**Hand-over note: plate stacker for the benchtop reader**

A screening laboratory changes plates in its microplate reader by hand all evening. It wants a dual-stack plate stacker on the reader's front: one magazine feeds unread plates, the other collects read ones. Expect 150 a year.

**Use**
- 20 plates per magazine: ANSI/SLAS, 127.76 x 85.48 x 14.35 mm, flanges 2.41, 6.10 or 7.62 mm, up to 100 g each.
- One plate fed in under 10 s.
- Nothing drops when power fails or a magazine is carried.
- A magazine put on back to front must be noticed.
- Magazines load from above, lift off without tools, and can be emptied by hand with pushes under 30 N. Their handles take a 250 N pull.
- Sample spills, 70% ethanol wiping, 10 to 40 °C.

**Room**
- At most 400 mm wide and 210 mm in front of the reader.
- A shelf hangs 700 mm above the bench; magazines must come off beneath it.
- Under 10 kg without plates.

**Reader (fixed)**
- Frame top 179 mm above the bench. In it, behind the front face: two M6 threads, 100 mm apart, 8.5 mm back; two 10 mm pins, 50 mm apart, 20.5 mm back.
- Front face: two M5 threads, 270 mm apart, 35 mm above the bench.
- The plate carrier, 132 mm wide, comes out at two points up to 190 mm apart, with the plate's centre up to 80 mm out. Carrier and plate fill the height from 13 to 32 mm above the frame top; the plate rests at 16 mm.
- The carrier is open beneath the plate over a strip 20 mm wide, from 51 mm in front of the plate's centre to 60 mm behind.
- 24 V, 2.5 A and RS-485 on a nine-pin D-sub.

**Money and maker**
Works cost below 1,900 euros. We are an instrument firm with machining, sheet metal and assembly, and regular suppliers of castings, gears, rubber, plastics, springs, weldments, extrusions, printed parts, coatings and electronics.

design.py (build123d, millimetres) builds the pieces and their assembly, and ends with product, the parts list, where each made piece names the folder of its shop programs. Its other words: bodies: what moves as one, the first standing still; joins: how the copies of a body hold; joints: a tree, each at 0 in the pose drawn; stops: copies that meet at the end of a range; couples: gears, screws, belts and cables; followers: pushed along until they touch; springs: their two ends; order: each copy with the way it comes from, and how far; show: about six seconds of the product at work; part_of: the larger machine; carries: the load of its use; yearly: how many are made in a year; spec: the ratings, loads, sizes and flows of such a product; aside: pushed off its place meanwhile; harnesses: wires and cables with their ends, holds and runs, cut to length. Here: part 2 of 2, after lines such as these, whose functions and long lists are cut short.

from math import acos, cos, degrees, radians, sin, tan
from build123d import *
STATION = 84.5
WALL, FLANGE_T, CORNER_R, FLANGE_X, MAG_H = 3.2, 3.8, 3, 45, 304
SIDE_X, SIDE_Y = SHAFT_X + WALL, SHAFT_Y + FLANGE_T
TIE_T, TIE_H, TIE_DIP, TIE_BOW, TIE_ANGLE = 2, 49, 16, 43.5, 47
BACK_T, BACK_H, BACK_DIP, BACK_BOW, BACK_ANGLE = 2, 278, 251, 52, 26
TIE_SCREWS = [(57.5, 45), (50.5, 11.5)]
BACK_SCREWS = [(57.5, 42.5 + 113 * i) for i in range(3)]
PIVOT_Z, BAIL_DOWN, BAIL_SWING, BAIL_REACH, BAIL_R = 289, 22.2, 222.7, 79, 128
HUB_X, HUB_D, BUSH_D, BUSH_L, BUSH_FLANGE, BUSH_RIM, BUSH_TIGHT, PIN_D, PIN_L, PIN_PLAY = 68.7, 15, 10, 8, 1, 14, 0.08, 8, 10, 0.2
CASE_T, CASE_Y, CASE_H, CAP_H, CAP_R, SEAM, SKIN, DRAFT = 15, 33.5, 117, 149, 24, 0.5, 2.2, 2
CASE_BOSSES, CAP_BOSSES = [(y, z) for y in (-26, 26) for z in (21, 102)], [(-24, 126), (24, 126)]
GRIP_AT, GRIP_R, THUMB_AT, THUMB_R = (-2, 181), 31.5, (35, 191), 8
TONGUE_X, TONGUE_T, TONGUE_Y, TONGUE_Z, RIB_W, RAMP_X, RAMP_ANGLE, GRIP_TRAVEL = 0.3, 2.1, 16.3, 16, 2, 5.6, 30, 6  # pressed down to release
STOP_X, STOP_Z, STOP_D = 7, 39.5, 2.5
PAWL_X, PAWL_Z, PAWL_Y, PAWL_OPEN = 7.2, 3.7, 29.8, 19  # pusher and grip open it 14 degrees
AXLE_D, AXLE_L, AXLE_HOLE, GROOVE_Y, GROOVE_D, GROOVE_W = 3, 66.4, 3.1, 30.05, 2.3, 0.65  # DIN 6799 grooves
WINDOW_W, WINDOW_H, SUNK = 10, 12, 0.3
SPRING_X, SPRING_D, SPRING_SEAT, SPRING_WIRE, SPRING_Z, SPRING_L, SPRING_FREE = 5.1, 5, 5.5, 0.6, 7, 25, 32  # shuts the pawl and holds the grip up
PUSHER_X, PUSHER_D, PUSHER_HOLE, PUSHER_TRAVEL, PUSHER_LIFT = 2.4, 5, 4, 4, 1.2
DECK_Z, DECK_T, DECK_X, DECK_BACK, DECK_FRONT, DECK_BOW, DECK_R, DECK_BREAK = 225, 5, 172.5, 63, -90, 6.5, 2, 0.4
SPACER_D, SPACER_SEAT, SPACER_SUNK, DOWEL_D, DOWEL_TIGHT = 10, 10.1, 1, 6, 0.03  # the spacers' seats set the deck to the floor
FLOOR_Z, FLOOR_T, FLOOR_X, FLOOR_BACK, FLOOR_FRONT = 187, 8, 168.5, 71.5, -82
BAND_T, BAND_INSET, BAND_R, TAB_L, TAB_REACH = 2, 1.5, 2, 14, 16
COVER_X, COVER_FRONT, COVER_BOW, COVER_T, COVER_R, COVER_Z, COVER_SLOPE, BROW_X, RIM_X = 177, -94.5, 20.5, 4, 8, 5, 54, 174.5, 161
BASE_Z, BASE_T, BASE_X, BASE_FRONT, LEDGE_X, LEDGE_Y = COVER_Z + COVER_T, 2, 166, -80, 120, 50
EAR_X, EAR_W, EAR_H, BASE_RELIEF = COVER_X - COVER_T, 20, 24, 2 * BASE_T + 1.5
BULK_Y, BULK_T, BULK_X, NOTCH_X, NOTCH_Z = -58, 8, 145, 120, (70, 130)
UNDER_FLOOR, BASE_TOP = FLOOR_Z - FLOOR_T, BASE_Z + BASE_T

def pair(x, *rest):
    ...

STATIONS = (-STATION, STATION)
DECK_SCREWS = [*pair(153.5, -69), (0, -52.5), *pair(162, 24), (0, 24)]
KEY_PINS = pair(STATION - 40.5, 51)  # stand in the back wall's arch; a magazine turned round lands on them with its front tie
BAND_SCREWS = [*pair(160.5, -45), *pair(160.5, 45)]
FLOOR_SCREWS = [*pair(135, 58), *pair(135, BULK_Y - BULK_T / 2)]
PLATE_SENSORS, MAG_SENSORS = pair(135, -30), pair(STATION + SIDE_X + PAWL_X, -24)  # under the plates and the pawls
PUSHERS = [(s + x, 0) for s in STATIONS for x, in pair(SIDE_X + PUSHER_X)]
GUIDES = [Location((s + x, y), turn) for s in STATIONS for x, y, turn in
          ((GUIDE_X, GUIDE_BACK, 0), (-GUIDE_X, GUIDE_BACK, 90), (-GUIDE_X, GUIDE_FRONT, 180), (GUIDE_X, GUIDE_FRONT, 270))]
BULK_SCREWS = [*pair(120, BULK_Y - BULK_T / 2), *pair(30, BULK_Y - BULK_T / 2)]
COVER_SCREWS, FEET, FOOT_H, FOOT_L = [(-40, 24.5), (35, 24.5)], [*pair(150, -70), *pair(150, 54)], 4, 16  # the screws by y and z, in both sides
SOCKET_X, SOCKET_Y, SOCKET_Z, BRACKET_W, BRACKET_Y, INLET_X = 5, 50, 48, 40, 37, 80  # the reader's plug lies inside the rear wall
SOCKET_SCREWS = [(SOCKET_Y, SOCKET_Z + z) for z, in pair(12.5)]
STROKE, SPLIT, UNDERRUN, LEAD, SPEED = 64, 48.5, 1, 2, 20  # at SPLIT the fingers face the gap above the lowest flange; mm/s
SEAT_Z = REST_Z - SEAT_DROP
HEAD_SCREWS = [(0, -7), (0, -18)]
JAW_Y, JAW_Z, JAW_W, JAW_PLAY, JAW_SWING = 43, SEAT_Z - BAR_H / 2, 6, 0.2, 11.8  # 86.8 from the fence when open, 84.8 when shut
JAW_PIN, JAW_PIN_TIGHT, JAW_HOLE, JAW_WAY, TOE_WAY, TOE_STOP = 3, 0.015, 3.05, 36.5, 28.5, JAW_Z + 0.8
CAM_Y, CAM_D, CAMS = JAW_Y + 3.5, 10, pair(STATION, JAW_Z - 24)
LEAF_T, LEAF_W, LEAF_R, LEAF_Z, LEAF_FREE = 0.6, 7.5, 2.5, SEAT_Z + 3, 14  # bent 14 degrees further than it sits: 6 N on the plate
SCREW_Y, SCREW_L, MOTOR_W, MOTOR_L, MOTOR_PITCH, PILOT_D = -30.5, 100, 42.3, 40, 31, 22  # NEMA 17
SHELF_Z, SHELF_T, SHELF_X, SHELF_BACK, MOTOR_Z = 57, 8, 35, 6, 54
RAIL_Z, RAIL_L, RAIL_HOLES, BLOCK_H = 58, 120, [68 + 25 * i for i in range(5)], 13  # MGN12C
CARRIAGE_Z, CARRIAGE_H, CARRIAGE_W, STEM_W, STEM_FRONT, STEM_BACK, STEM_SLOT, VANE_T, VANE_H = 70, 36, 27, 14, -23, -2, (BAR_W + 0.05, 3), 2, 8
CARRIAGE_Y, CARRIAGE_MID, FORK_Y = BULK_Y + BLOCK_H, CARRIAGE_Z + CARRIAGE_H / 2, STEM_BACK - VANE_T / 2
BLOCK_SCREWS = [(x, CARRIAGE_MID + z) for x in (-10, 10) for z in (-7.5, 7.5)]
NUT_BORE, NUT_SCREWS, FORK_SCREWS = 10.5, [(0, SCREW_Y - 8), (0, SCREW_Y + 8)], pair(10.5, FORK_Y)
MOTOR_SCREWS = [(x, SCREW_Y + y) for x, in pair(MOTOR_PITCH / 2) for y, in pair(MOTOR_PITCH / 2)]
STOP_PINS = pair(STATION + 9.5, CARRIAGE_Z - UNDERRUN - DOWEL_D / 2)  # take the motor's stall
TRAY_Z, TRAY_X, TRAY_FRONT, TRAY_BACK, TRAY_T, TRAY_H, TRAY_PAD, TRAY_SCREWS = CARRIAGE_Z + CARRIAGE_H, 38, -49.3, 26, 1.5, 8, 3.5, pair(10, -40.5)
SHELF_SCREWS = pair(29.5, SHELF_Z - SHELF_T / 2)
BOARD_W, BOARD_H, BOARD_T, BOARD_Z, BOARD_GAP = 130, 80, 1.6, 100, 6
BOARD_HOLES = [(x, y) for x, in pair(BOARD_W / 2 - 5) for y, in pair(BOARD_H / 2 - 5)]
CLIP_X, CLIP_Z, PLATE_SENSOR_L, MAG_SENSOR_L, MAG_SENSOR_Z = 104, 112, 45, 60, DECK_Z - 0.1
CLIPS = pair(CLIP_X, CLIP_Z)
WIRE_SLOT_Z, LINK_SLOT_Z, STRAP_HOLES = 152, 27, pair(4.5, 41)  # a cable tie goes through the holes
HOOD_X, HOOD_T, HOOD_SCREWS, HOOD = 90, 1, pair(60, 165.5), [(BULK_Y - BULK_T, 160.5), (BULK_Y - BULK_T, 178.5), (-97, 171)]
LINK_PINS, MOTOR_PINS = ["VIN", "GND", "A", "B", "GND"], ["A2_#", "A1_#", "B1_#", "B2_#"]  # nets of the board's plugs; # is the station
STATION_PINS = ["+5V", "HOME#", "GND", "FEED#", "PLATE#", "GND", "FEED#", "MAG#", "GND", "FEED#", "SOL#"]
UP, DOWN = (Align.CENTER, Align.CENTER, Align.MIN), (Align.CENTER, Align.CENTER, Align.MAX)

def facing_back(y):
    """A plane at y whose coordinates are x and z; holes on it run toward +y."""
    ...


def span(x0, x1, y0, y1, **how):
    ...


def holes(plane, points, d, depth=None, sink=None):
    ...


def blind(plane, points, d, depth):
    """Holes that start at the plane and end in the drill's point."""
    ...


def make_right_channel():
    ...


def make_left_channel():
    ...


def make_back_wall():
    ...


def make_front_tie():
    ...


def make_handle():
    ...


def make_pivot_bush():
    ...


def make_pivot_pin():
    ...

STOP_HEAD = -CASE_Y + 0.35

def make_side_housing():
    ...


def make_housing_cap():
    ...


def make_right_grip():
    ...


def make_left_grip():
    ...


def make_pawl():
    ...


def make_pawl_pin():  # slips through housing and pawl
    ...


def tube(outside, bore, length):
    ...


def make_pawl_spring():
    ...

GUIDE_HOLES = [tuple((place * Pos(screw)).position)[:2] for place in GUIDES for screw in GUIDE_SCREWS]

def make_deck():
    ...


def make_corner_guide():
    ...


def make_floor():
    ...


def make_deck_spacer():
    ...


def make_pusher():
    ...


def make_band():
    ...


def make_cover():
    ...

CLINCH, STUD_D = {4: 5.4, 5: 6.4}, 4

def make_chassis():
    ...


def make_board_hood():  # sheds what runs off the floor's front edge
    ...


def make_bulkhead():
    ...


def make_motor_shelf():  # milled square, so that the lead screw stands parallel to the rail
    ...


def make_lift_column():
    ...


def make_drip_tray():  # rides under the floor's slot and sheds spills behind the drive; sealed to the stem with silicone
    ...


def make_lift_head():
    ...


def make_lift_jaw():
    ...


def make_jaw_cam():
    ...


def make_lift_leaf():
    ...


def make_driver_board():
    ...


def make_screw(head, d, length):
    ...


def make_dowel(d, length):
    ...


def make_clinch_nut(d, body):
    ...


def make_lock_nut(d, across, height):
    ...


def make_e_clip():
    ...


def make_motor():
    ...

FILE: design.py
def make_lead_screw():
    with BuildPart() as screw:
        Cylinder(4, SCREW_L, align=UP)
        Cylinder(3.98, 20, align=DOWN)
    return screw.part


def make_lead_nut():
    with BuildPart() as nut:
        Cylinder(11, 3.5, align=DOWN)
        Cylinder(5.1, 11.5, align=UP)
        Hole(4)
        with PolarLocations(8, 4):
            Hole(1.75)
    return nut.part


def make_rail():
    with BuildPart() as rail:
        with BuildSketch(Plane.XY.offset(RAIL_Z)):
            span(-6, 6, BULK_Y, BULK_Y + 8)
            with Locations(*pair(6, BULK_Y + 5.5)):
                Rectangle(2, 2, mode=Mode.SUBTRACT)
        extrude(amount=RAIL_L)
        with Locations(facing_back(BULK_Y + 8).reverse()), Locations(*((0, -z) for z in RAIL_HOLES)):
            CounterBoreHole(1.75, 3, 4.5)
    return rail.part


def make_rail_block():
    with BuildPart() as block:
        with BuildSketch(Plane.XY.offset(CARRIAGE_MID)):
            span(-13.5, 13.5, BULK_Y + 3, CARRIAGE_Y)
            span(-6.02, 6.02, BULK_Y, BULK_Y + 8.02, mode=Mode.SUBTRACT)
            with Locations(*pair(6, BULK_Y + 5.5)):
                Rectangle(1.96, 1.96)
        extrude(amount=34.7 / 2, both=True)
        holes(facing_back(CARRIAGE_Y), BLOCK_SCREWS, 3, 3.5)
    return block.part


def make_home_sensor():
    with BuildPart() as fork:
        Box(28, 7, 2.5, align=UP)
        Box(8, 13, 10.5, align=UP)
        with Locations((0, 0, 3)):
            Box(8, 5, 8, align=UP, mode=Mode.SUBTRACT)
        holes(Plane.XY, [(x, 0) for x, y in FORK_SCREWS], 3.2)
    return fork.part


def make_solenoid():
    with BuildPart() as solenoid:
        Cylinder(10, 40, align=DOWN)
        Cylinder(6, FLOOR_T, align=UP)
        Hole(1.52)
        with Locations((0, 0, -40)):
            Cylinder(4.02, 30, align=UP, mode=Mode.SUBTRACT)
        with Locations((0, -7, -40), (0, 7, -40)):
            Box(2.8, 0.5, 7, align=DOWN)
    return solenoid.part


def make_plunger():
    with BuildPart() as plunger:
        Cylinder(1.5, 2 * (FLOOR_T + 6))
        with Locations((0, 0, -10 - PUSHER_TRAVEL)):
            Cylinder(4, 30, align=DOWN)
    return plunger.part


def make_barrel_sensor(length):
    with BuildPart() as sensor:
        Cylinder(4, length, align=DOWN)
    return sensor.part


def make_socket():
    with BuildPart() as socket:
        Box(31, 12.5, 1, align=DOWN)
        with BuildSketch(Plane.XY.offset(-7)):
            RectangleRounded(19, 10.5, 2)
        extrude(amount=13)
        with Locations(*pair(12.5, 0)):
            Cylinder(2.5, 5, align=DOWN)
            Hole(1.5)
    return socket.part


def make_jack_post():
    with BuildPart() as post:
        with BuildSketch():
            RegularPolygon(4.75 / 2, 6, major_radius=False, rotation=30)
        extrude(amount=4.8)
        Cylinder(1.5, 6, align=DOWN)
        blind(Plane.XY.offset(4.8), [(0, 0)], 2.85, 3.6)
    return post.part


def make_cable_clip():
    with BuildPart() as clip:
        with BuildSketch(Plane.YZ):
            with Locations((-10, 4)):
                Circle(4)
            span(-10, 4.5, 0, 2.4)
            with Locations((-10, 4)):
                Circle(2.8, mode=Mode.SUBTRACT)
        extrude(amount=4.5, both=True)
        Hole(1.6)
    return clip.part


def make_foot():
    with BuildPart() as foot:
        Cone(9, 8, FOOT_H, align=UP)
        Cylinder(2.5, FOOT_H + FOOT_L, align=UP)
        with BuildSketch(Plane.XY.offset(FOOT_H + FOOT_L)):
            RegularPolygon(1.25, 6, major_radius=False)
        extrude(amount=-2.5, mode=Mode.SUBTRACT)
    return foot.part


# ---------------------------------------------------------------- places
TO_BACK, TO_FRONT, TO_RIGHT, TO_LEFT, FLIP = Rot(X=-90), Rot(X=90), Rot(Y=90), Rot(Y=-90), Rot(X=180)  # where a part's +z points
LIFTS = [Location((s, 0), 0) for s in STATIONS]
MAGAZINES = [Pos(s, 0, DECK_Z) for s in STATIONS]
SIDES = [magazine * Rot(Z=turn) * Pos(X=SIDE_X) for magazine in MAGAZINES for turn in (180, 0)]


def on(frames, places, part):
    return [frame * place * part for frame in frames for place in places]


def level(points, z, turn=Rot()):
    return [Pos(x, y, z) * turn for x, y in points]


def upright(points, y, turn):
    return [Pos(x, y, z) * turn for x, z in points]


def sideways(points, x, turn):
    return [Pos(x, y, z) * turn for y, z in points]


def each(places, part):
    return [place * part for place in places]


if __name__ == "__main__":
    m3x5, m3x8, m3x12, m3x14, m4x10 = (make_screw("button", d, length) for d, length in ((3, 5), (3, 8), (3, 12), (3, 14), (4, 10)))
    cap3x6, tapping = make_screw("cap", 3, 6), make_screw("tapping", 2.9, 13)
    bulk_front = BULK_Y - BULK_T
    assembly = Compound(children=[
        Pos() * make_chassis(),  # Chassis-1
        *each(sideways(COVER_SCREWS, BASE_T - EAR_X, TO_RIGHT) + sideways(COVER_SCREWS, EAR_X - BASE_T, TO_LEFT), make_clinch_nut(4, 7.9)),  # Cover nut
        *each(level(FLOOR_SCREWS[:2], UNDER_FLOOR - BASE_T, FLIP) + level(FEET, BASE_Z, FLIP), make_clinch_nut(5, 8.7)),  # Frame nut
        *each(level(FEET, 0), make_foot()),  # Foot
        *each(level(FEET, BASE_TOP), make_lock_nut(5, 8, 2.5)),  # Foot nut
        *each(upright(CAMS, FLOOR_BACK, TO_FRONT), Cylinder(STUD_D / 2, 10, align=UP)),  # Cam stud
        *each(upright(CAMS, FLOOR_BACK - BASE_T, TO_FRONT), make_jaw_cam()),  # Jaw cam
        Pos(SOCKET_X - BASE_T, SOCKET_Y, SOCKET_Z) * TO_RIGHT * make_socket(),  # Reader socket-1
        *each(sideways(SOCKET_SCREWS, SOCKET_X, TO_RIGHT), make_jack_post()),  # Jack post
        Pos() * make_bulkhead(),  # Bulkhead-1
        *each(level(BULK_SCREWS, BASE_Z, FLIP), m4x10),  # Bulkhead screw
        *each(upright(STOP_PINS, bulk_front, TO_BACK), make_dowel(DOWEL_D, 26)),  # Stop pin
        *each(LIFTS, make_motor_shelf()),  # Motor shelf
        *on(LIFTS, upright(SHELF_SCREWS, bulk_front, TO_FRONT), make_screw("button", 4, 16)),  # Shelf screw
        *each([Location((s, SCREW_Y, MOTOR_Z), 180 * (s < 0)) for s in STATIONS], make_motor()),  # Motor
        *each(level(pair(STATION, SCREW_Y), MOTOR_Z), make_lead_screw()),  # Lead screw
        *on(LIFTS, level(MOTOR_SCREWS, SHELF_Z), cap3x6),  # Motor screw
        *each(level(pair(STATION, FORK_Y), SHELF_Z), make_home_sensor()),  # Home sensor
        *on(LIFTS, level(FORK_SCREWS, SHELF_Z + 2.5), m3x8),  # Sensor screw
        *each(LIFTS, make_rail()),  # Rail
        *each(LIFTS, make_rail_block()),  # Rail block
        *on(LIFTS, upright([(0, z) for z in RAIL_HOLES], BULK_Y + 3.5, TO_BACK), make_screw("cap", 3, 10)),  # Rail screw
        *each(LIFTS, make_lift_column()),  # Lift column
        *on(LIFTS, upright(BLOCK_SCREWS, STEM_FRONT, TO_BACK), make_screw("cap", 3, 25)),  # Block screw
        *each(level(pair(STATION, SCREW_Y), CARRIAGE_Z), make_lead_nut()),  # Lead nut
        *on(LIFTS, level(NUT_SCREWS, CARRIAGE_Z - 3.5, FLIP), make_screw("cap", 3, 10)),  # Nut screw
        *on(LIFTS, [Pos(Z=TRAY_Z)], make_drip_tray()),  # Drip tray
        *on(LIFTS, level(TRAY_SCREWS, TRAY_Z + TRAY_PAD), m3x8),  # Tray screw
        *each(LIFTS, make_lift_head()),  # Lift head
        *on(LIFTS, [Pos(0, JAW_Y, JAW_Z)], make_lift_jaw()),  # Lift jaw
        *on(LIFTS, [Pos(-8, JAW_Y, JAW_Z) * TO_RIGHT], make_dowel(JAW_PIN, 16)),  # Jaw pin
        *each(LIFTS, make_lift_leaf()),  # Lift leaf
        *on(LIFTS, level(HEAD_SCREWS, SEAT_Z + LEAF_T), m3x14),  # Head screw
        Pos(0, bulk_front - BOARD_GAP, BOARD_Z) * TO_FRONT * make_driver_board(),  # Driver board-1
        *each(upright([(x, BOARD_Z + y) for x, y in BOARD_HOLES], bulk_front, TO_FRONT), tube(6, 3.2, BOARD_GAP)),  # Board spacer
        *each(upright([(x, BOARD_Z + y) for x, y in BOARD_HOLES], bulk_front - BOARD_GAP - BOARD_T, TO_FRONT), m3x14),  # Board screw
        Pos() * make_board_hood(),  # Board hood-1
        *each(upright(HOOD_SCREWS, bulk_front - HOOD_T, TO_FRONT), m3x8),  # Hood screw
        *each(upright(CLIPS, bulk_front, TO_FRONT), make_cable_clip()),  # Cable clip
        *each(upright(CLIPS, bulk_front - 2.4, TO_FRONT), m3x8),  # Clip screw
        Pos(Z=FLOOR_Z) * make_floor(),  # Floor-1
        *each(level(FLOOR_SCREWS, FLOOR_Z), make_screw("sunk", 5, 16)),  # Floor screw
        *each(level(PUSHERS, UNDER_FLOOR), make_solenoid()),  # Solenoid
        *each(level(PUSHERS, UNDER_FLOOR), make_plunger()),  # Plunger
        *each(level(PUSHERS, FLOOR_Z), make_pusher()),  # Pusher
        *each(level(PLATE_SENSORS, FLOOR_Z), make_barrel_sensor(PLATE_SENSOR_L)),  # Plate sensor
        *each(level(MAG_SENSORS, MAG_SENSOR_Z), make_barrel_sensor(MAG_SENSOR_L)),  # Magazine sensor
        *each(level(PLATE_SENSORS + MAG_SENSORS, UNDER_FLOOR, FLIP), make_lock_nut(8, 13, 4)),  # Lock nut
        Pos(Z=FLOOR_Z) * make_band(),  # Band-1
        *each(level(BAND_SCREWS, FLOOR_Z + BAND_T), m3x8),  # Band screw
        *each(level(DECK_SCREWS, FLOOR_Z - SPACER_SUNK), make_deck_spacer()),  # Deck spacer
        Pos(Z=DECK_Z) * make_deck(),  # Deck-1
        *each(level(KEY_PINS, DECK_Z - DECK_T), make_dowel(DOWEL_D, 16)),  # Key pin
        *each(level(DECK_SCREWS, DECK_Z), make_screw("sunk", 4, 45)),  # Deck screw
        *on([Pos(Z=DECK_Z)], GUIDES, make_corner_guide()),  # Corner guide
        *each(level(GUIDE_HOLES, DECK_Z - DECK_T, FLIP), m3x12),  # Guide screw
        Pos() * make_cover(),  # Cover-1
        *each(sideways(COVER_SCREWS, -COVER_X, TO_LEFT) + sideways(COVER_SCREWS, COVER_X, TO_RIGHT), m4x10),  # Cover screw
        *each(MAGAZINES, make_left_channel()),  # Left channel
        *each(MAGAZINES, make_right_channel()),  # Right channel
        *on(MAGAZINES, [Pos(Y=SIDE_Y)], make_back_wall()),  # Back wall
        *on(MAGAZINES, upright([p for screw in BACK_SCREWS for p in pair(*screw)], SIDE_Y + BACK_T, TO_BACK), m3x5),  # Back screw
        *on(MAGAZINES, [Location((0, -SIDE_Y), 180)], make_front_tie()),  # Front tie
        *on(MAGAZINES, upright([p for screw in TIE_SCREWS for p in pair(*screw)], -SIDE_Y - TIE_T, TO_FRONT), m3x5),  # Tie screw
        *on(MAGAZINES, [Pos(Z=PIVOT_Z) * Rot(X=BAIL_DOWN)], make_handle()),  # Handle
        *on(SIDES, [Pos(HUB_X - BUSH_FLANGE - SIDE_X, 0, PIVOT_Z) * TO_RIGHT], make_pivot_bush()),  # Pivot bush
        *on(SIDES, [Pos(Z=PIVOT_Z) * TO_RIGHT], make_pivot_pin()),  # Pivot pin
        *on(SIDES, [Pos(SUNK - WALL, 0, PIVOT_Z) * TO_LEFT], make_screw("sunk", 4, 10)),  # Pivot screw
        *each(SIDES, make_side_housing()),  # Side housing
        *on(SIDES, [Pos(SUNK - WALL, y, z) * TO_LEFT for y, z in CASE_BOSSES], tapping),  # Housing screw
        *each(SIDES, make_housing_cap()),  # Housing cap
        *on(SIDES, [Pos(SUNK - WALL, y, z) * TO_LEFT for y, z in CAP_BOSSES], tapping),  # Cap screw
        *each(SIDES[::2], make_left_grip()),  # Left grip
        *each(SIDES[1::2], make_right_grip()),  # Right grip
        *on(SIDES, upright([(STOP_X, STOP_Z)], STOP_HEAD, TO_FRONT), make_screw("sunk", STOP_D, 20)),  # Stop screw
        *each(SIDES, make_pawl()),  # Pawl
        *on(SIDES, [Pos(PAWL_X, 0, PAWL_Z) * TO_FRONT], make_pawl_pin()),  # Pawl pin
        *on(SIDES, [Pos(PAWL_X, -GROOVE_Y, PAWL_Z) * TO_FRONT, Pos(PAWL_X, GROOVE_Y, PAWL_Z) * TO_BACK], make_e_clip()),  # Pin clip
        *on(SIDES, [Pos(SPRING_X, 0, SPRING_Z)], make_pawl_spring()),  # Pawl spring
    ])


# ---------------------------------------------------------------- product
def made(folder, material, finish, **more):
    return {"folder": folder, "material": material, "finish": finish, **more}


def unit(name, finish, material, grams, **more):
    return {"bought": name, "finish": finish, "material": material, "grams": grams, **more}


def thread(d, pitch, start, end, male=True):
    return {"male": male, "d": d, "pitch": pitch, "from": list(start), "to": list(end)}


def some(name, count, k=0):
    """The k-th lot of `count` copies of a piece."""
    return [f"{name}-{k * count + i + 1}" for i in range(count)]


def lots(k, **counts):
    return [copy for name, count in counts.items() for copy in some(name.replace("_", " "), count, k)]


def put(copies, way=(0, 0, 1), travel=30):
    return {"put": [copies] if isinstance(copies, str) else copies, "from": list(way), "travel": travel}


def spot(frame, *point):
    return [round(v, 3) for v in (frame * Pos(*point)).position]


BELOW, FRONT, BACK, LEFT, RIGHT = (0, 0, -1), (0, -1, 0), (0, 1, 0), (-1, 0, 0), (1, 0, 0)
ALUMINIUM, SHEET, STAINLESS, ACETAL = "aluminium 6061-T6", "aluminium 5052-H32", "stainless steel 303", "acetal (POM)"
BLACK, BLACK_PLASTIC = "#17171a anodised", "#202124 plastic"
CHANNELS, GRIPS = [[f"{hand} {name}-{k}" for k in (1, 2) for hand in ("Left", "Right")] for name in ("channel", "grip")]
STEPPER, SLIDE = "stepper motor NEMA 17, 24 V 1.2 A 0.4 Nm, with Tr8x2 lead screw", "linear ball rail MGN12C, stainless, 120 long"
SOLENOID = "tubular push solenoid 20 x 40, 24 V 12 W at 25% duty, 4 mm stroke, 2.8 mm tabs"
TAPPING = unit("ISO 7050 countersunk tapping screw ST2.9x13, A2 black", "blackened steel", "stainless steel", 0.6, threads=[thread(2.9, -1.06, (0, 0, -1.3), (0, 0, -13))])


def side_steps(j):
    out = (2 * (j % 2) - 1, 0, 0)
    inside, ahead = (-out[0], 0, 0), (0, -out[0], 0)
    return {"group": f"side {j + 1}", "steps": [
        put(f"Side housing-{j + 1}"),
        {"group": f"pawl {j + 1}", "steps": [put(f"Pawl-{j + 1}"), put(f"Pawl spring-{j + 1}")]}, put(f"@pawl {j + 1}", inside),
        put(f"Pawl pin-{j + 1}", ahead, 70), put(some("Pin clip", 2, j), inside), put(GRIPS[j], inside), put(f"Stop screw-{j + 1}", ahead),
        put(f"Housing cap-{j + 1}", out), put(CHANNELS[j], inside, 40), put(lots(j, Housing_screw=4, Cap_screw=2), inside, 20)]}


def magazine_steps(k):
    left, right, screws = 2 * k + 1, 2 * k + 2, some("Back screw", 6, k)
    return {"group": f"magazine {k + 1}", "steps": [
        side_steps(left - 1), put(f"@side {left}"), put(f"Back wall-{k + 1}", BACK), put(screws[::2], BACK),
        side_steps(right - 1), put(f"@side {right}", (1, 0, 0)), put(screws[1::2], BACK),  # back wall and tie are tightened round a gauge
        put(f"Front tie-{k + 1}", FRONT), put(some("Tie screw", 4, k), FRONT),
        {"group": f"bail {k + 1}", "steps": [put(f"Handle-{k + 1}"), put(f"Pivot bush-{left}", (1, 0, 0)), put(f"Pivot bush-{right}", (-1, 0, 0))]},
        put(f"@bail {k + 1}", FRONT, 80),
        put(f"Pivot pin-{left}", (-1, 0, 0)), put(f"Pivot screw-{left}", (1, 0, 0)), put(f"Pivot pin-{right}", (1, 0, 0)), put(f"Pivot screw-{right}", (-1, 0, 0))]}


def lift_steps(k):
    n = k + 1
    return [{"group": f"motor {n}", "steps": [put(f"Motor shelf-{n}"), put(lots(k, Motor=1, Lead_screw=1), BELOW, 110), put(some("Motor screw", 4, k)),
                                              put(f"Home sensor-{n}"), put(some("Sensor screw", 2, k))]},
            put(f"@motor {n}", BACK, 80), put(some("Shelf screw", 2, k), FRONT),
            {"group": f"column {n}", "steps": [put(f"Lift column-{n}"), put(f"Lead nut-{n}", BELOW), put(some("Nut screw", 2, k), BELOW)]},
            put(f"@column {n}", travel=100),  # the lead screw is turned to draw it down, then the motor is centred and tightened
            put(some("Block screw", 4, k), BACK), put(f"Drip tray-{n}", travel=80), put(some("Tray screw", 2, k)),
            {"group": f"head {n}", "steps": [put(f"Lift head-{n}"), put(f"Lift jaw-{n}", BACK), put(f"Jaw pin-{n}", RIGHT)]},
            put(f"@head {n}", travel=70), put(f"Lift leaf-{n}"), put(some("Head screw", 2, k))]


BAIL_MIDDLE = spot(MAGAZINES[0] * Pos(Z=PIVOT_Z) * Rot(X=BAIL_DOWN), 0, -BAIL_REACH, 0)
GRIP_TOP = spot(SIDES[0], CASE_T / 2, -GRIP_AT[0], GRIP_AT[1] + GRIP_R)


def act(name, joint, start, end, grip, at, by, curve):
    return {"act": name, "joint": joint, "from": start, "to": end, "grip": grip, "at": at, "hold": "Deck-1", "by": [by], "curve": curve, "source": "worked"}


def socket(copy, by, at, out, **more):
    return {"on": copy, "by": by, "at": list(at), "out": list(out), **more}


def tabs(j):
    return socket(f"Solenoid-{j + 1}", "spade 2.8", (*PUSHERS[j], UNDER_FLOOR - 44), BELOW, row=list(BACK), pitch=14)


def lifts(start, end, **more):
    return {"move": {"screw 1": end * 360 / LEAD, "screw 2": end * 360 / LEAD, **more}, "seconds": round(abs(end - start) / SPEED, 1)}


def pushers(*travels):
    return {"move": {f"pusher {j + 1}": travels[j // 2] for j in range(4)}, "seconds": 0.2}


def plug(ref):
    return {"board": "Driver board-1", "ref": ref}


def station_harness(k):
    n, s, outer = k + 1, 2 * k - 1, 3 * k
    nets = [[name.replace("#", str(n)) for name in pins] for pins in (MOTOR_PINS, STATION_PINS)]
    leads = [f"{end}.{pin}" for end, pins in (("home", "123"), ("plate", "143"), ("magazine", "143"), ("solenoid", "12")) for pin in pins]
    colours = "red white black brown black blue brown black blue red yellow".split()
    return {"name": f"Station {n}", "after": "@floor",
            "ends": {"drive": plug(f"J{4 + 2 * k}"), "io": plug(f"J{5 + 2 * k}"),
                     "motor": socket(f"Motor-{n}", "JST PH 6", (s * (STATION + MOTOR_W / 2 + 5), SCREW_Y, MOTOR_Z - MOTOR_L + 5), (s, 0, 0), row=list(BACK)),
                     "home": socket(f"Home sensor-{n}", "JST GH 3", (s * STATION, FORK_Y + 6.5, SHELF_Z + 6), BACK, row=list(RIGHT)),
                     "plate": socket(f"Plate sensor-{n}", "M8 4", (*PLATE_SENSORS[k], FLOOR_Z - PLATE_SENSOR_L), BELOW),
                     "magazine": socket(f"Magazine sensor-{n}", "M8 3", (*MAG_SENSORS[k], MAG_SENSOR_Z - MAG_SENSOR_L), BELOW), "solenoid": tabs(outer)},
            "holds": {"split": {"at": [s * 86, BULK_Y - BULK_T - 7, CLIP_Z - 10], "along": [s, 0, 0]},
                      "clip": {"by": f"Cable clip-{n}", "after": f"Cable clip-{n}", "at": [s * CLIP_X, BULK_Y - BULK_T - 4, CLIP_Z - 10], "along": [s, 0, 0]},
                      "fan": {"at": [s * 135, -52, CLIP_Z - 28], "along": [0, 1, 0]}},
            "runs": [["drive", 26, "split"], ["io", 27, "split"], {"via": ["split", 19, "clip", 52, [s * 128, -68, 92], "fan"], "cover": "braid"},
                     {"via": ["fan", 100, [s * 138, -28, 50], "motor"], "cover": "twisted"}, ["fan", 125, [s * 115, 15, 72], "home"],
                     ["fan", 48, "plate"], ["fan", 78, "magazine"], ["fan", 90, [s * 150, -8, 95], "solenoid"]],
            "wires": [*([net, f"drive.{i + 1}", f"motor.{pin}", f"AWG24 {colour}", 0.7] for i, (net, pin, colour) in enumerate(zip(nets[0], (1, 3, 4, 6), ("black", "green", "red", "blue")))),
                      *([net, f"io.{i + 1}", end, f"AWG26 {colour}", 0.5 if i > 8 else 0.02] for i, (net, end, colour) in enumerate(zip(nets[1], leads, colours)))]}


harnesses = [
    station_harness(0), station_harness(1),
    {"name": "Inner solenoids", "after": "@floor",
     "ends": {"board": plug("J3"), "left": tabs(1), "right": tabs(2)},
     "holds": {"fork": {"at": [0, BULK_Y + 12, WIRE_SLOT_Z], "along": [0, 1, 0]}},
     "runs": [{"via": ["board", 42, [0, BULK_Y - BULK_T - 4, WIRE_SLOT_Z], "fork"], "cover": "sleeve"}, ["fork", 95, [-10, -16, 108], "left"], ["fork", 95, [10, -16, 108], "right"]],
     "wires": [[net, f"board.{i + 1}", end, f"AWG26 {colour}", 0.5] for i, (net, end, colour) in
               enumerate((("FEED2", "right.1", "red"), ("SOL2", "right.2", "yellow"), ("FEED1", "left.1", "red"), ("SOL1", "left.2", "yellow")))]},
    {"name": "Reader link", "after": "@lifts",
     "ends": {"board": plug("J1"), "socket": socket("Reader socket-1", "solder", (SOCKET_X - BASE_T - 7, SOCKET_Y, SOCKET_Z), LEFT, row=[0, 0, 1], pitch=2.77)},
     "holds": {"tie": {"tie": "Bulkhead-1", "at": [0, BULK_Y - BULK_T - 2.6, STRAP_HOLES[0][1]], "along": [0, 0, -1]}},
     "runs": [{"via": ["board", 21, "tie", 148, [0, BULK_Y, LINK_SLOT_Z + 3], [-25, 25, SOCKET_Z], "socket"], "cover": "braid"}],
     "wires": [[net, f"board.{i + 1}", f"socket.{i + 1}", f"AWG22 {colour}", amps] for i, (net, colour, amps) in
               enumerate(zip(LINK_PINS, ("red", "black", "white", "green", "black"), (2.5, 2.5, 0.05, 0.05, 0.05)))]}]

bodies, joints, stops, couples, followers, springs = {"base": []}, [], [], [], [], []
for k, station in enumerate(STATIONS):
    n, magazine = k + 1, f"magazine {k + 1}"
    bodies[f"screw {n}"] = [f"Lead screw-{n}"]
    bodies[f"lift {n}"] = lots(k, Rail_block=1, Lift_column=1, Block_screw=4, Lead_nut=1, Nut_screw=2, Drip_tray=1, Tray_screw=2,
                               Lift_head=1, Jaw_pin=1, Lift_leaf=1, Head_screw=2)
    bodies[f"jaw {n}"] = [f"Lift jaw-{n}"]
    bodies[magazine] = lots(k, Left_channel=1, Right_channel=1, Back_wall=1, Back_screw=6, Front_tie=1, Tie_screw=4, Pivot_pin=2, Pivot_screw=2,
                            Side_housing=2, Housing_screw=8, Housing_cap=2, Cap_screw=4, Stop_screw=2, Pawl_pin=2, Pin_clip=4, Pawl_spring=2)
    bodies[f"bail {n}"] = lots(k, Handle=1, Pivot_bush=2)
    joints += [
        {"name": f"screw {n}", "type": "hinge", "on": "base", "moves": f"screw {n}", "at": [station, SCREW_Y, SHELF_Z], "axis": [0, 0, -1],
         "range": [-UNDERRUN * 360 / LEAD, STROKE * 360 / LEAD]},
        {"name": f"lift {n}", "type": "slide", "on": "base", "moves": f"lift {n}", "at": [station, CARRIAGE_Y, CARRIAGE_MID], "axis": [0, 0, 1], "range": [-UNDERRUN, STROKE]},
        {"name": f"jaw {n}", "type": "hinge", "on": f"lift {n}", "moves": f"jaw {n}", "at": [station, JAW_Y, JAW_Z], "axis": [1, 0, 0], "range": [0, JAW_SWING]},
        {"name": magazine, "type": "slide", "on": "base", "moves": magazine, "at": [station, 0, DECK_Z], "axis": [0, 0, 1], "range": [0, 45], "comes_out": True},
        {"name": f"bail {n}", "type": "hinge", "on": magazine, "moves": f"bail {n}", "at": [station, 0, DECK_Z + PIVOT_Z], "axis": [-1, 0, 0],
         "range": [0, BAIL_SWING], "holds_by": "hand"}]
    couples.append({"follows": f"lift {n}", "drive": f"screw {n}", "ratio": LEAD / 360, "between": [f"Lead nut-{n}", f"Lead screw-{n}"]})
    followers.append({"joint": f"jaw {n}", "between": [f"Lift jaw-{n}", f"Jaw cam-{n}", "Deck-1"], "toward": 1})
    springs.append({"copy": f"Lift leaf-{n}", "from": [f"lift {n}", [station, HEAD_SCREWS[0][1], SEAT_Z]], "to": [f"jaw {n}", [station, JAW_Y - 10, LEAF_Z]]})
    stops += [{"joint": f"lift {n}", "at": -UNDERRUN, "between": [f"Lift column-{n}", f"Stop pin-{n}"]}, {"joint": f"lift {n}", "at": STROKE, "between": [f"Drip tray-{n}", "Floor-1"]},
              {"joint": f"jaw {n}", "at": JAW_SWING, "between": [f"Lift jaw-{n}", f"Lift head-{n}"]},
              {"joint": magazine, "at": 0, "between": [f"Left channel-{n}", "Deck-1"]},
              *({"joint": f"bail {n}", "at": at, "between": [f"Handle-{n}", copy]} for at, copy in ((0, f"Left channel-{n}"), (BAIL_SWING, f"Back wall-{n}")))]
for j, side in enumerate(SIDES):
    n, magazine = j + 1, f"magazine {j // 2 + 1}"
    bodies |= {f"pawl {n}": [f"Pawl-{n}"], f"grip {n}": [GRIPS[j]], f"pusher {n}": lots(j, Plunger=1, Pusher=1)}
    joints += [
        {"name": f"pawl {n}", "type": "hinge", "on": magazine, "moves": f"pawl {n}", "at": spot(side, PAWL_X, 0, PAWL_Z), "axis": [0, 2 * (j % 2) - 1, 0], "range": [0, PAWL_OPEN]},
        {"name": f"grip {n}", "type": "slide", "on": magazine, "moves": f"grip {n}", "at": spot(side, STOP_X, 0, STOP_Z), "axis": [0, 0, -1], "range": [0, GRIP_TRAVEL]},
        {"name": f"pusher {n}", "type": "slide", "on": "base", "moves": f"pusher {n}", "at": [*PUSHERS[j], FLOOR_Z], "axis": [0, 0, 1], "range": [0, PUSHER_TRAVEL]}]
    followers.append({"joint": f"pawl {n}", "between": [f"Pawl-{n}", f"Pusher-{n}", GRIPS[j]], "toward": -1})
    springs.append({"copy": f"Pawl spring-{n}", "from": [f"grip {n}", spot(side, SPRING_X, 0, SPRING_Z + SPRING_L)], "to": [f"pawl {n}", spot(side, SPRING_X, 0, SPRING_Z)]})
    stops += [*({"joint": f"pawl {n}", "at": at, "between": [f"Pawl-{n}", copy]} for at, copy in ((0, CHANNELS[j]), (PAWL_OPEN, f"Side housing-{n}"))),
              *({"joint": f"grip {n}", "at": at, "between": [GRIPS[j], f"Stop screw-{n}"]} for at in (0, GRIP_TRAVEL)),
              {"joint": f"pusher {n}", "at": 0, "between": [f"Pusher-{n}", f"Solenoid-{n}"]}, {"joint": f"pusher {n}", "at": PUSHER_TRAVEL, "between": [f"Pusher-{n}", "Deck-1"]}]

product = {
    "name": "Two-magazine microplate stacker",
    "yearly": 150,
    "part_of": "microplate reader",
    "pieces": {
        "Left channel": made("left_channel", "aluminium 6063-T6", BLACK),
        "Right channel": made("right_channel", "aluminium 6063-T6", BLACK),
        "Back wall": made("back_wall", SHEET, BLACK),
        "Front tie": made("front_tie", SHEET, BLACK),
        "Handle": made("handle", "aluminium A356", "#2a2b2f paint"),
        "Pivot bush": made("pivot_bush", ACETAL, BLACK_PLASTIC),
        "Pivot pin": made("pivot_pin", STAINLESS, "stainless steel"),
        "Side housing": made("side_housing", "PC-ABS", BLACK_PLASTIC),
        "Housing cap": made("housing_cap", "PC-ABS", BLACK_PLASTIC),
        "Left grip": made("left_grip", ACETAL, BLACK_PLASTIC),
        "Right grip": made("right_grip", ACETAL, BLACK_PLASTIC),
        "Pawl": made("pawl", STAINLESS, "stainless steel"),
        "Pawl pin": made("pawl_pin", STAINLESS, "stainless steel"),
        "Pawl spring": made("pawl_spring", "stainless steel 304", "stainless steel"),
        "Deck": made("deck", ALUMINIUM, BLACK),
        "Corner guide": made("corner_guide", ACETAL, BLACK_PLASTIC),
        "Floor": made("floor", ALUMINIUM, BLACK, threads=[thread(8, 1, (x, y, 0), (x, y, -FLOOR_T), False) for x, y in PLATE_SENSORS + MAG_SENSORS]),
        "Deck spacer": made("deck_spacer", ALUMINIUM, BLACK),
        "Pusher": made("pusher", STAINLESS, "blackened steel"),
        "Band": made("band", "steel DC01", "#4f7f2a paint"),
        "Cover": made("cover", "cast polyurethane", "#e4e4e8 paint"),
        "Chassis": made("chassis", SHEET, "aluminium"),
        "Bulkhead": made("bulkhead", ALUMINIUM, "aluminium"),
        "Motor shelf": made("motor_shelf", ALUMINIUM, "aluminium"),
        "Lift column": made("lift_column", ALUMINIUM, "aluminium"),
        "Lift head": made("lift_head", STAINLESS, "stainless steel"),
        "Lift jaw": made("lift_jaw", STAINLESS, "stainless steel"),
        "Jaw cam": made("jaw_cam", ACETAL, "white plastic"),
        "Drip tray": made("drip_tray", "cast polyurethane", BLACK_PLASTIC),
        "Board hood": made("board_hood", SHEET, "aluminium"),
        "Lift leaf": made("lift_leaf", "stainless spring steel 301", "stainless steel", flexible=True),
        "Driver board": made("driver_board", "FR4", "green plastic"),
        "Motor": unit(STEPPER, "blackened steel", "steel", 280, threads=[thread(3, 0.5, (x, y - SCREW_Y, 0), (x, y - SCREW_Y, -4.5), False) for x, y in MOTOR_SCREWS]),
        "Lead screw": unit(STEPPER, "stainless steel", "stainless steel", 45, threads=[thread(8, LEAD, (0, 0, 3), (0, 0, SCREW_L))]),
        "Lead nut": unit("flange nut Tr8x2", BLACK_PLASTIC, ACETAL, 3, threads=[thread(8, LEAD, (0, 0, -3.5), (0, 0, 11.5), False)]),
        "Rail": unit(SLIDE, "steel", "stainless steel", 78),
        "Rail block": unit(SLIDE, "steel", "stainless steel", 34, threads=[thread(3, 0.5, (x, CARRIAGE_Y, z), (x, CARRIAGE_Y - 3.5, z), False) for x, z in BLOCK_SCREWS]),
        "Solenoid": unit(SOLENOID, "blackened steel", "steel", 75, threads=[thread(12, 1, (0, 0, 0), (0, 0, FLOOR_T))]),
        "Plunger": unit(SOLENOID, "steel", "steel", 13, threads=[thread(3, 0.5, (0, 0, FLOOR_T), (0, 0, FLOOR_T + 6))]),
        "Home sensor": unit("slotted optical sensor 5 V, 5 mm gap, JST GH socket", BLACK_PLASTIC, "PC", 3),
        "Plate sensor": unit("diffuse optical sensor M8x1, 20 mm, 24 V NPN, IP67, 4-pin M8 plug", "blackened steel", "stainless steel", 10, threads=[thread(8, 1, (0, 0, 0), (0, 0, -30))]),
        "Magazine sensor": unit("inductive sensor M8x1, 3 mm flush, 24 V NPN, IP67, 3-pin M8 plug", "nickel", "stainless steel", 16, threads=[thread(8, 1, (0, 0, 0), (0, 0, -55))]),
        "Reader socket": unit("D-sub 9 panel plug, solder cups, M3 inserts", "nickel", "steel", 8, threads=[thread(3, 0.5, (x, 0, 0), (x, 0, -5), False) for x, in pair(12.5)]),
        "Jack post": unit("D-sub jack post 4-40, M3x6 stud", "nickel", "brass", 0.8, threads=[thread(3, 0.5, (0, 0, 0), (0, 0, -6))]),
        "Stop pin": unit("hardened dowel pin ISO 8734 6m6x26", "steel", "hardened steel", 6),
        "Jaw pin": unit("hardened stainless dowel pin ISO 8734 3m6x16 C1", "stainless steel", "hardened stainless steel", 0.9),
        "Foot": unit("levelling foot M5x16, pad 18", "blackened steel", "steel", 6, threads=[thread(5, 0.8, (0, 0, FOOT_H), (0, 0, FOOT_H + FOOT_L))]),
        "Board spacer": unit("round spacer 6 x 3.2 x 6", "aluminium", "aluminium", 0.3),
        "Cable clip": unit("P-clip 5.6 mm", "white plastic", "PA6", 0.5),
        "Housing screw": TAPPING,
        "Cap screw": TAPPING,
        **{name: {"bought": size, "finish": "stainless steel", "material": "stainless steel"} for name, size in {
            "Floor screw": "ISO10642 M5x16", "Deck screw": "ISO10642 M4x45", "Pivot screw": "ISO10642 M4x10 thread lock", "Stop screw": "ISO10642 M2.5x20",
            "Tie screw": "ISO7380 M3x5 thread lock", "Back screw": "ISO7380 M3x5 thread lock", "Head screw": "ISO7380 M3x14 thread lock",
            "Key pin": "ISO2338 6x16", "Pin clip": "DIN6799 2.3", "Tray screw": "ISO7380 M3x8"}.items()},

        **{name: {"bought": size} for name, size in {
            "Cover nut": "CLINCH M4", "Frame nut": "CLINCH M5", "Lock nut": "ISO4035 M8x1", "Foot nut": "ISO4035 M5", "Cam stud": "STUD M4x10", "Hood screw": "ISO7380 M3x8",
            "Sensor screw": "ISO7380 M3x8", "Band screw": "ISO7380 M3x8", "Clip screw": "ISO7380 M3x8", "Board screw": "ISO7380 M3x14", "Guide screw": "ISO7380 M3x12",
            "Bulkhead screw": "ISO7380 M4x10", "Cover screw": "ISO7380 M4x10", "Shelf screw": "ISO7380 M4x16 thread lock", "Motor screw": "ISO4762 M3x6 thread lock",
            "Rail screw": "ISO4762 M3x10 thread lock", "Nut screw": "ISO4762 M3x10 thread lock", "Block screw": "ISO4762 M3x25 thread lock"}.items()},
    },
    "bodies": bodies,
    "joins": [*([nut, "Chassis-1", "press"] for nut in lots(0, Cover_nut=4, Frame_nut=6, Cam_stud=2)), *([pin, "Bulkhead-1", "press"] for pin in some("Stop pin", 2)),
              *([pin, "Deck-1", "press"] for pin in some("Key pin", 2)), *([f"Jaw pin-{n}", f"Lift head-{n}", "press"] for n in (1, 2)),
              *([bush, f"Handle-{k + 1}", "press"] for k in range(2) for bush in some("Pivot bush", 2, k))],
    "joints": joints, "stops": stops, "couples": couples, "followers": followers, "springs": springs, "harnesses": harnesses,
    "order": [
        put("Chassis-1"), put(some("Cover nut", 2), RIGHT), put(some("Cover nut", 2, 1), LEFT), put(some("Frame nut", 6), BELOW), put(some("Cam stud", 2), BACK),
        put(some("Jaw cam", 2), FRONT), put(some("Foot", 4), BELOW), put(some("Foot nut", 4)), put("Reader socket-1", LEFT), put(some("Jack post", 2), RIGHT),
        {"group": "lifts", "steps": [
            put("Bulkhead-1"), put(some("Stop pin", 2), BACK), put(lots(0, Rail=2, Rail_block=2), BACK),
            {**put([c for k in (0, 1) for c in some("Rail screw", 5, k)[:2]], BACK), "aside": {block: [0, 0, 40] for block in some("Rail block", 2)}},
            put([c for k in (0, 1) for c in some("Rail screw", 5, k)[2:]], BACK),
            *lift_steps(0), *lift_steps(1),
            put(some("Board spacer", 4), FRONT), put("Driver board-1", FRONT), put(some("Board screw", 4), FRONT)]},
        put("@lifts", FRONT, 140), put(some("Bulkhead screw", 4), BELOW),
        {"group": "floor", "steps": [put("Floor-1"), put(lots(0, Solenoid=4, Plunger=4), BELOW), put(some("Pusher", 4)),  # solenoids and pushers are screwed in with thread lock
                                     put(lots(0, Plate_sensor=2, Magazine_sensor=2), BELOW, 50), put(some("Lock nut", 4), BELOW)]},
        put("@floor", travel=60), put(some("Floor screw", 4)), put(some("Cable clip", 2), FRONT), put(some("Clip screw", 2), FRONT),
        put("Board hood-1", FRONT, 40), put(some("Hood screw", 2), FRONT, 40),
        put("Band-1", travel=40), put(some("Band screw", 4), travel=40), put(some("Deck spacer", 6), travel=40),
        {"group": "deck", "steps": [put("Deck-1"), put(some("Key pin", 2)), put(some("Corner guide", 8)), put(some("Guide screw", 16), BELOW)]},
        put("@deck"), put(some("Deck screw", 6), travel=50),
        put("Cover-1", FRONT, 200), put(some("Cover screw", 2), LEFT), put(some("Cover screw", 2, 1), RIGHT),
        magazine_steps(0), put("@magazine 1", travel=50), magazine_steps(1), put("@magazine 2", travel=320)],
    "carries": [{"on": some("Pawl", 2), "newtons": 50}],
    "spec": {
        "size": [358, 222, 529], "grams": 8900, "volts": 24, "watts": 60, "range_c": [10, 40], "meets": ["water", "ethanol"],
        "mates": [["Deck-1", "SBS nest"]],  # the shaft that stands on it: the two channels are its walls, the pawls' fingers its ledges
        "work": [{"drive": f"screw {n}", "by": "motor", "out": f"lift {n}", "travel": STROKE, "newtons": 100, "rated": 120} for n in (1, 2)],  # N mm on the 0.36 A that the board allows
        "loads": [{"on": "Handle-1", "newtons": 250, "way": spot(Rot(X=BAIL_DOWN), 0, -1, 0), "at": BAIL_MIDDLE},  # pulled at its middle, away from its pivots, as when carried
                  {"on": "Lift head-1", "newtons": 100, "way": list(BELOW)}],
        "acts": [
            act("raise bail", "bail 1", 0, 90 + BAIL_DOWN, "Handle-1", BAIL_MIDDLE, ["Pivot bush-1", "Pivot pin-1"], [[0, 0.9], [BAIL_DOWN, 0.95], [90 + BAIL_DOWN, 0.1]]),
            act("lift", "magazine 1", 0, 45, "Handle-1", BAIL_MIDDLE, ["Left channel-1", "Corner guide-2"], [[0, 13], [35, 13], [45, 12]]),
            {"act": "plate in nest", "mate": "SBS plate", "hold": "Left channel-1", "by": ["weight"], "curve": [[0, -0.5], [290, -0.5]], "source": "worked"},
            act("seat magazine", "magazine 1", 45, 0, "Handle-1", BAIL_MIDDLE, ["Left channel-1", "Corner guide-2"], [[45, -12], [35, -11], [0, -11]]),
            act("fold bail", "bail 1", 90 + BAIL_DOWN, 0, "Handle-1", BAIL_MIDDLE, ["Pivot bush-1", "Pivot pin-1"], [[90 + BAIL_DOWN, 0.1], [BAIL_DOWN, -0.9], [0, -0.85]]),
            act("press release grip", "grip 1", 0, GRIP_TRAVEL, "Left grip-1", GRIP_TOP, "Pawl spring-1", [[0, 4.2], [0.4, 4.5], [0.5, 5.6], [GRIP_TRAVEL, 10.5]])]},  # empty magazine
    "show": [
        lifts(0, SPLIT), pushers(0, PUSHER_TRAVEL), lifts(SPLIT, STROKE), pushers(PUSHER_TRAVEL, 0), lifts(STROKE, SPLIT), pushers(0, 0),
        lifts(SPLIT, 0, **{"bail 2": 90 + BAIL_DOWN}), {"move": {"magazine 2": 45}, "seconds": 0.6}],
}
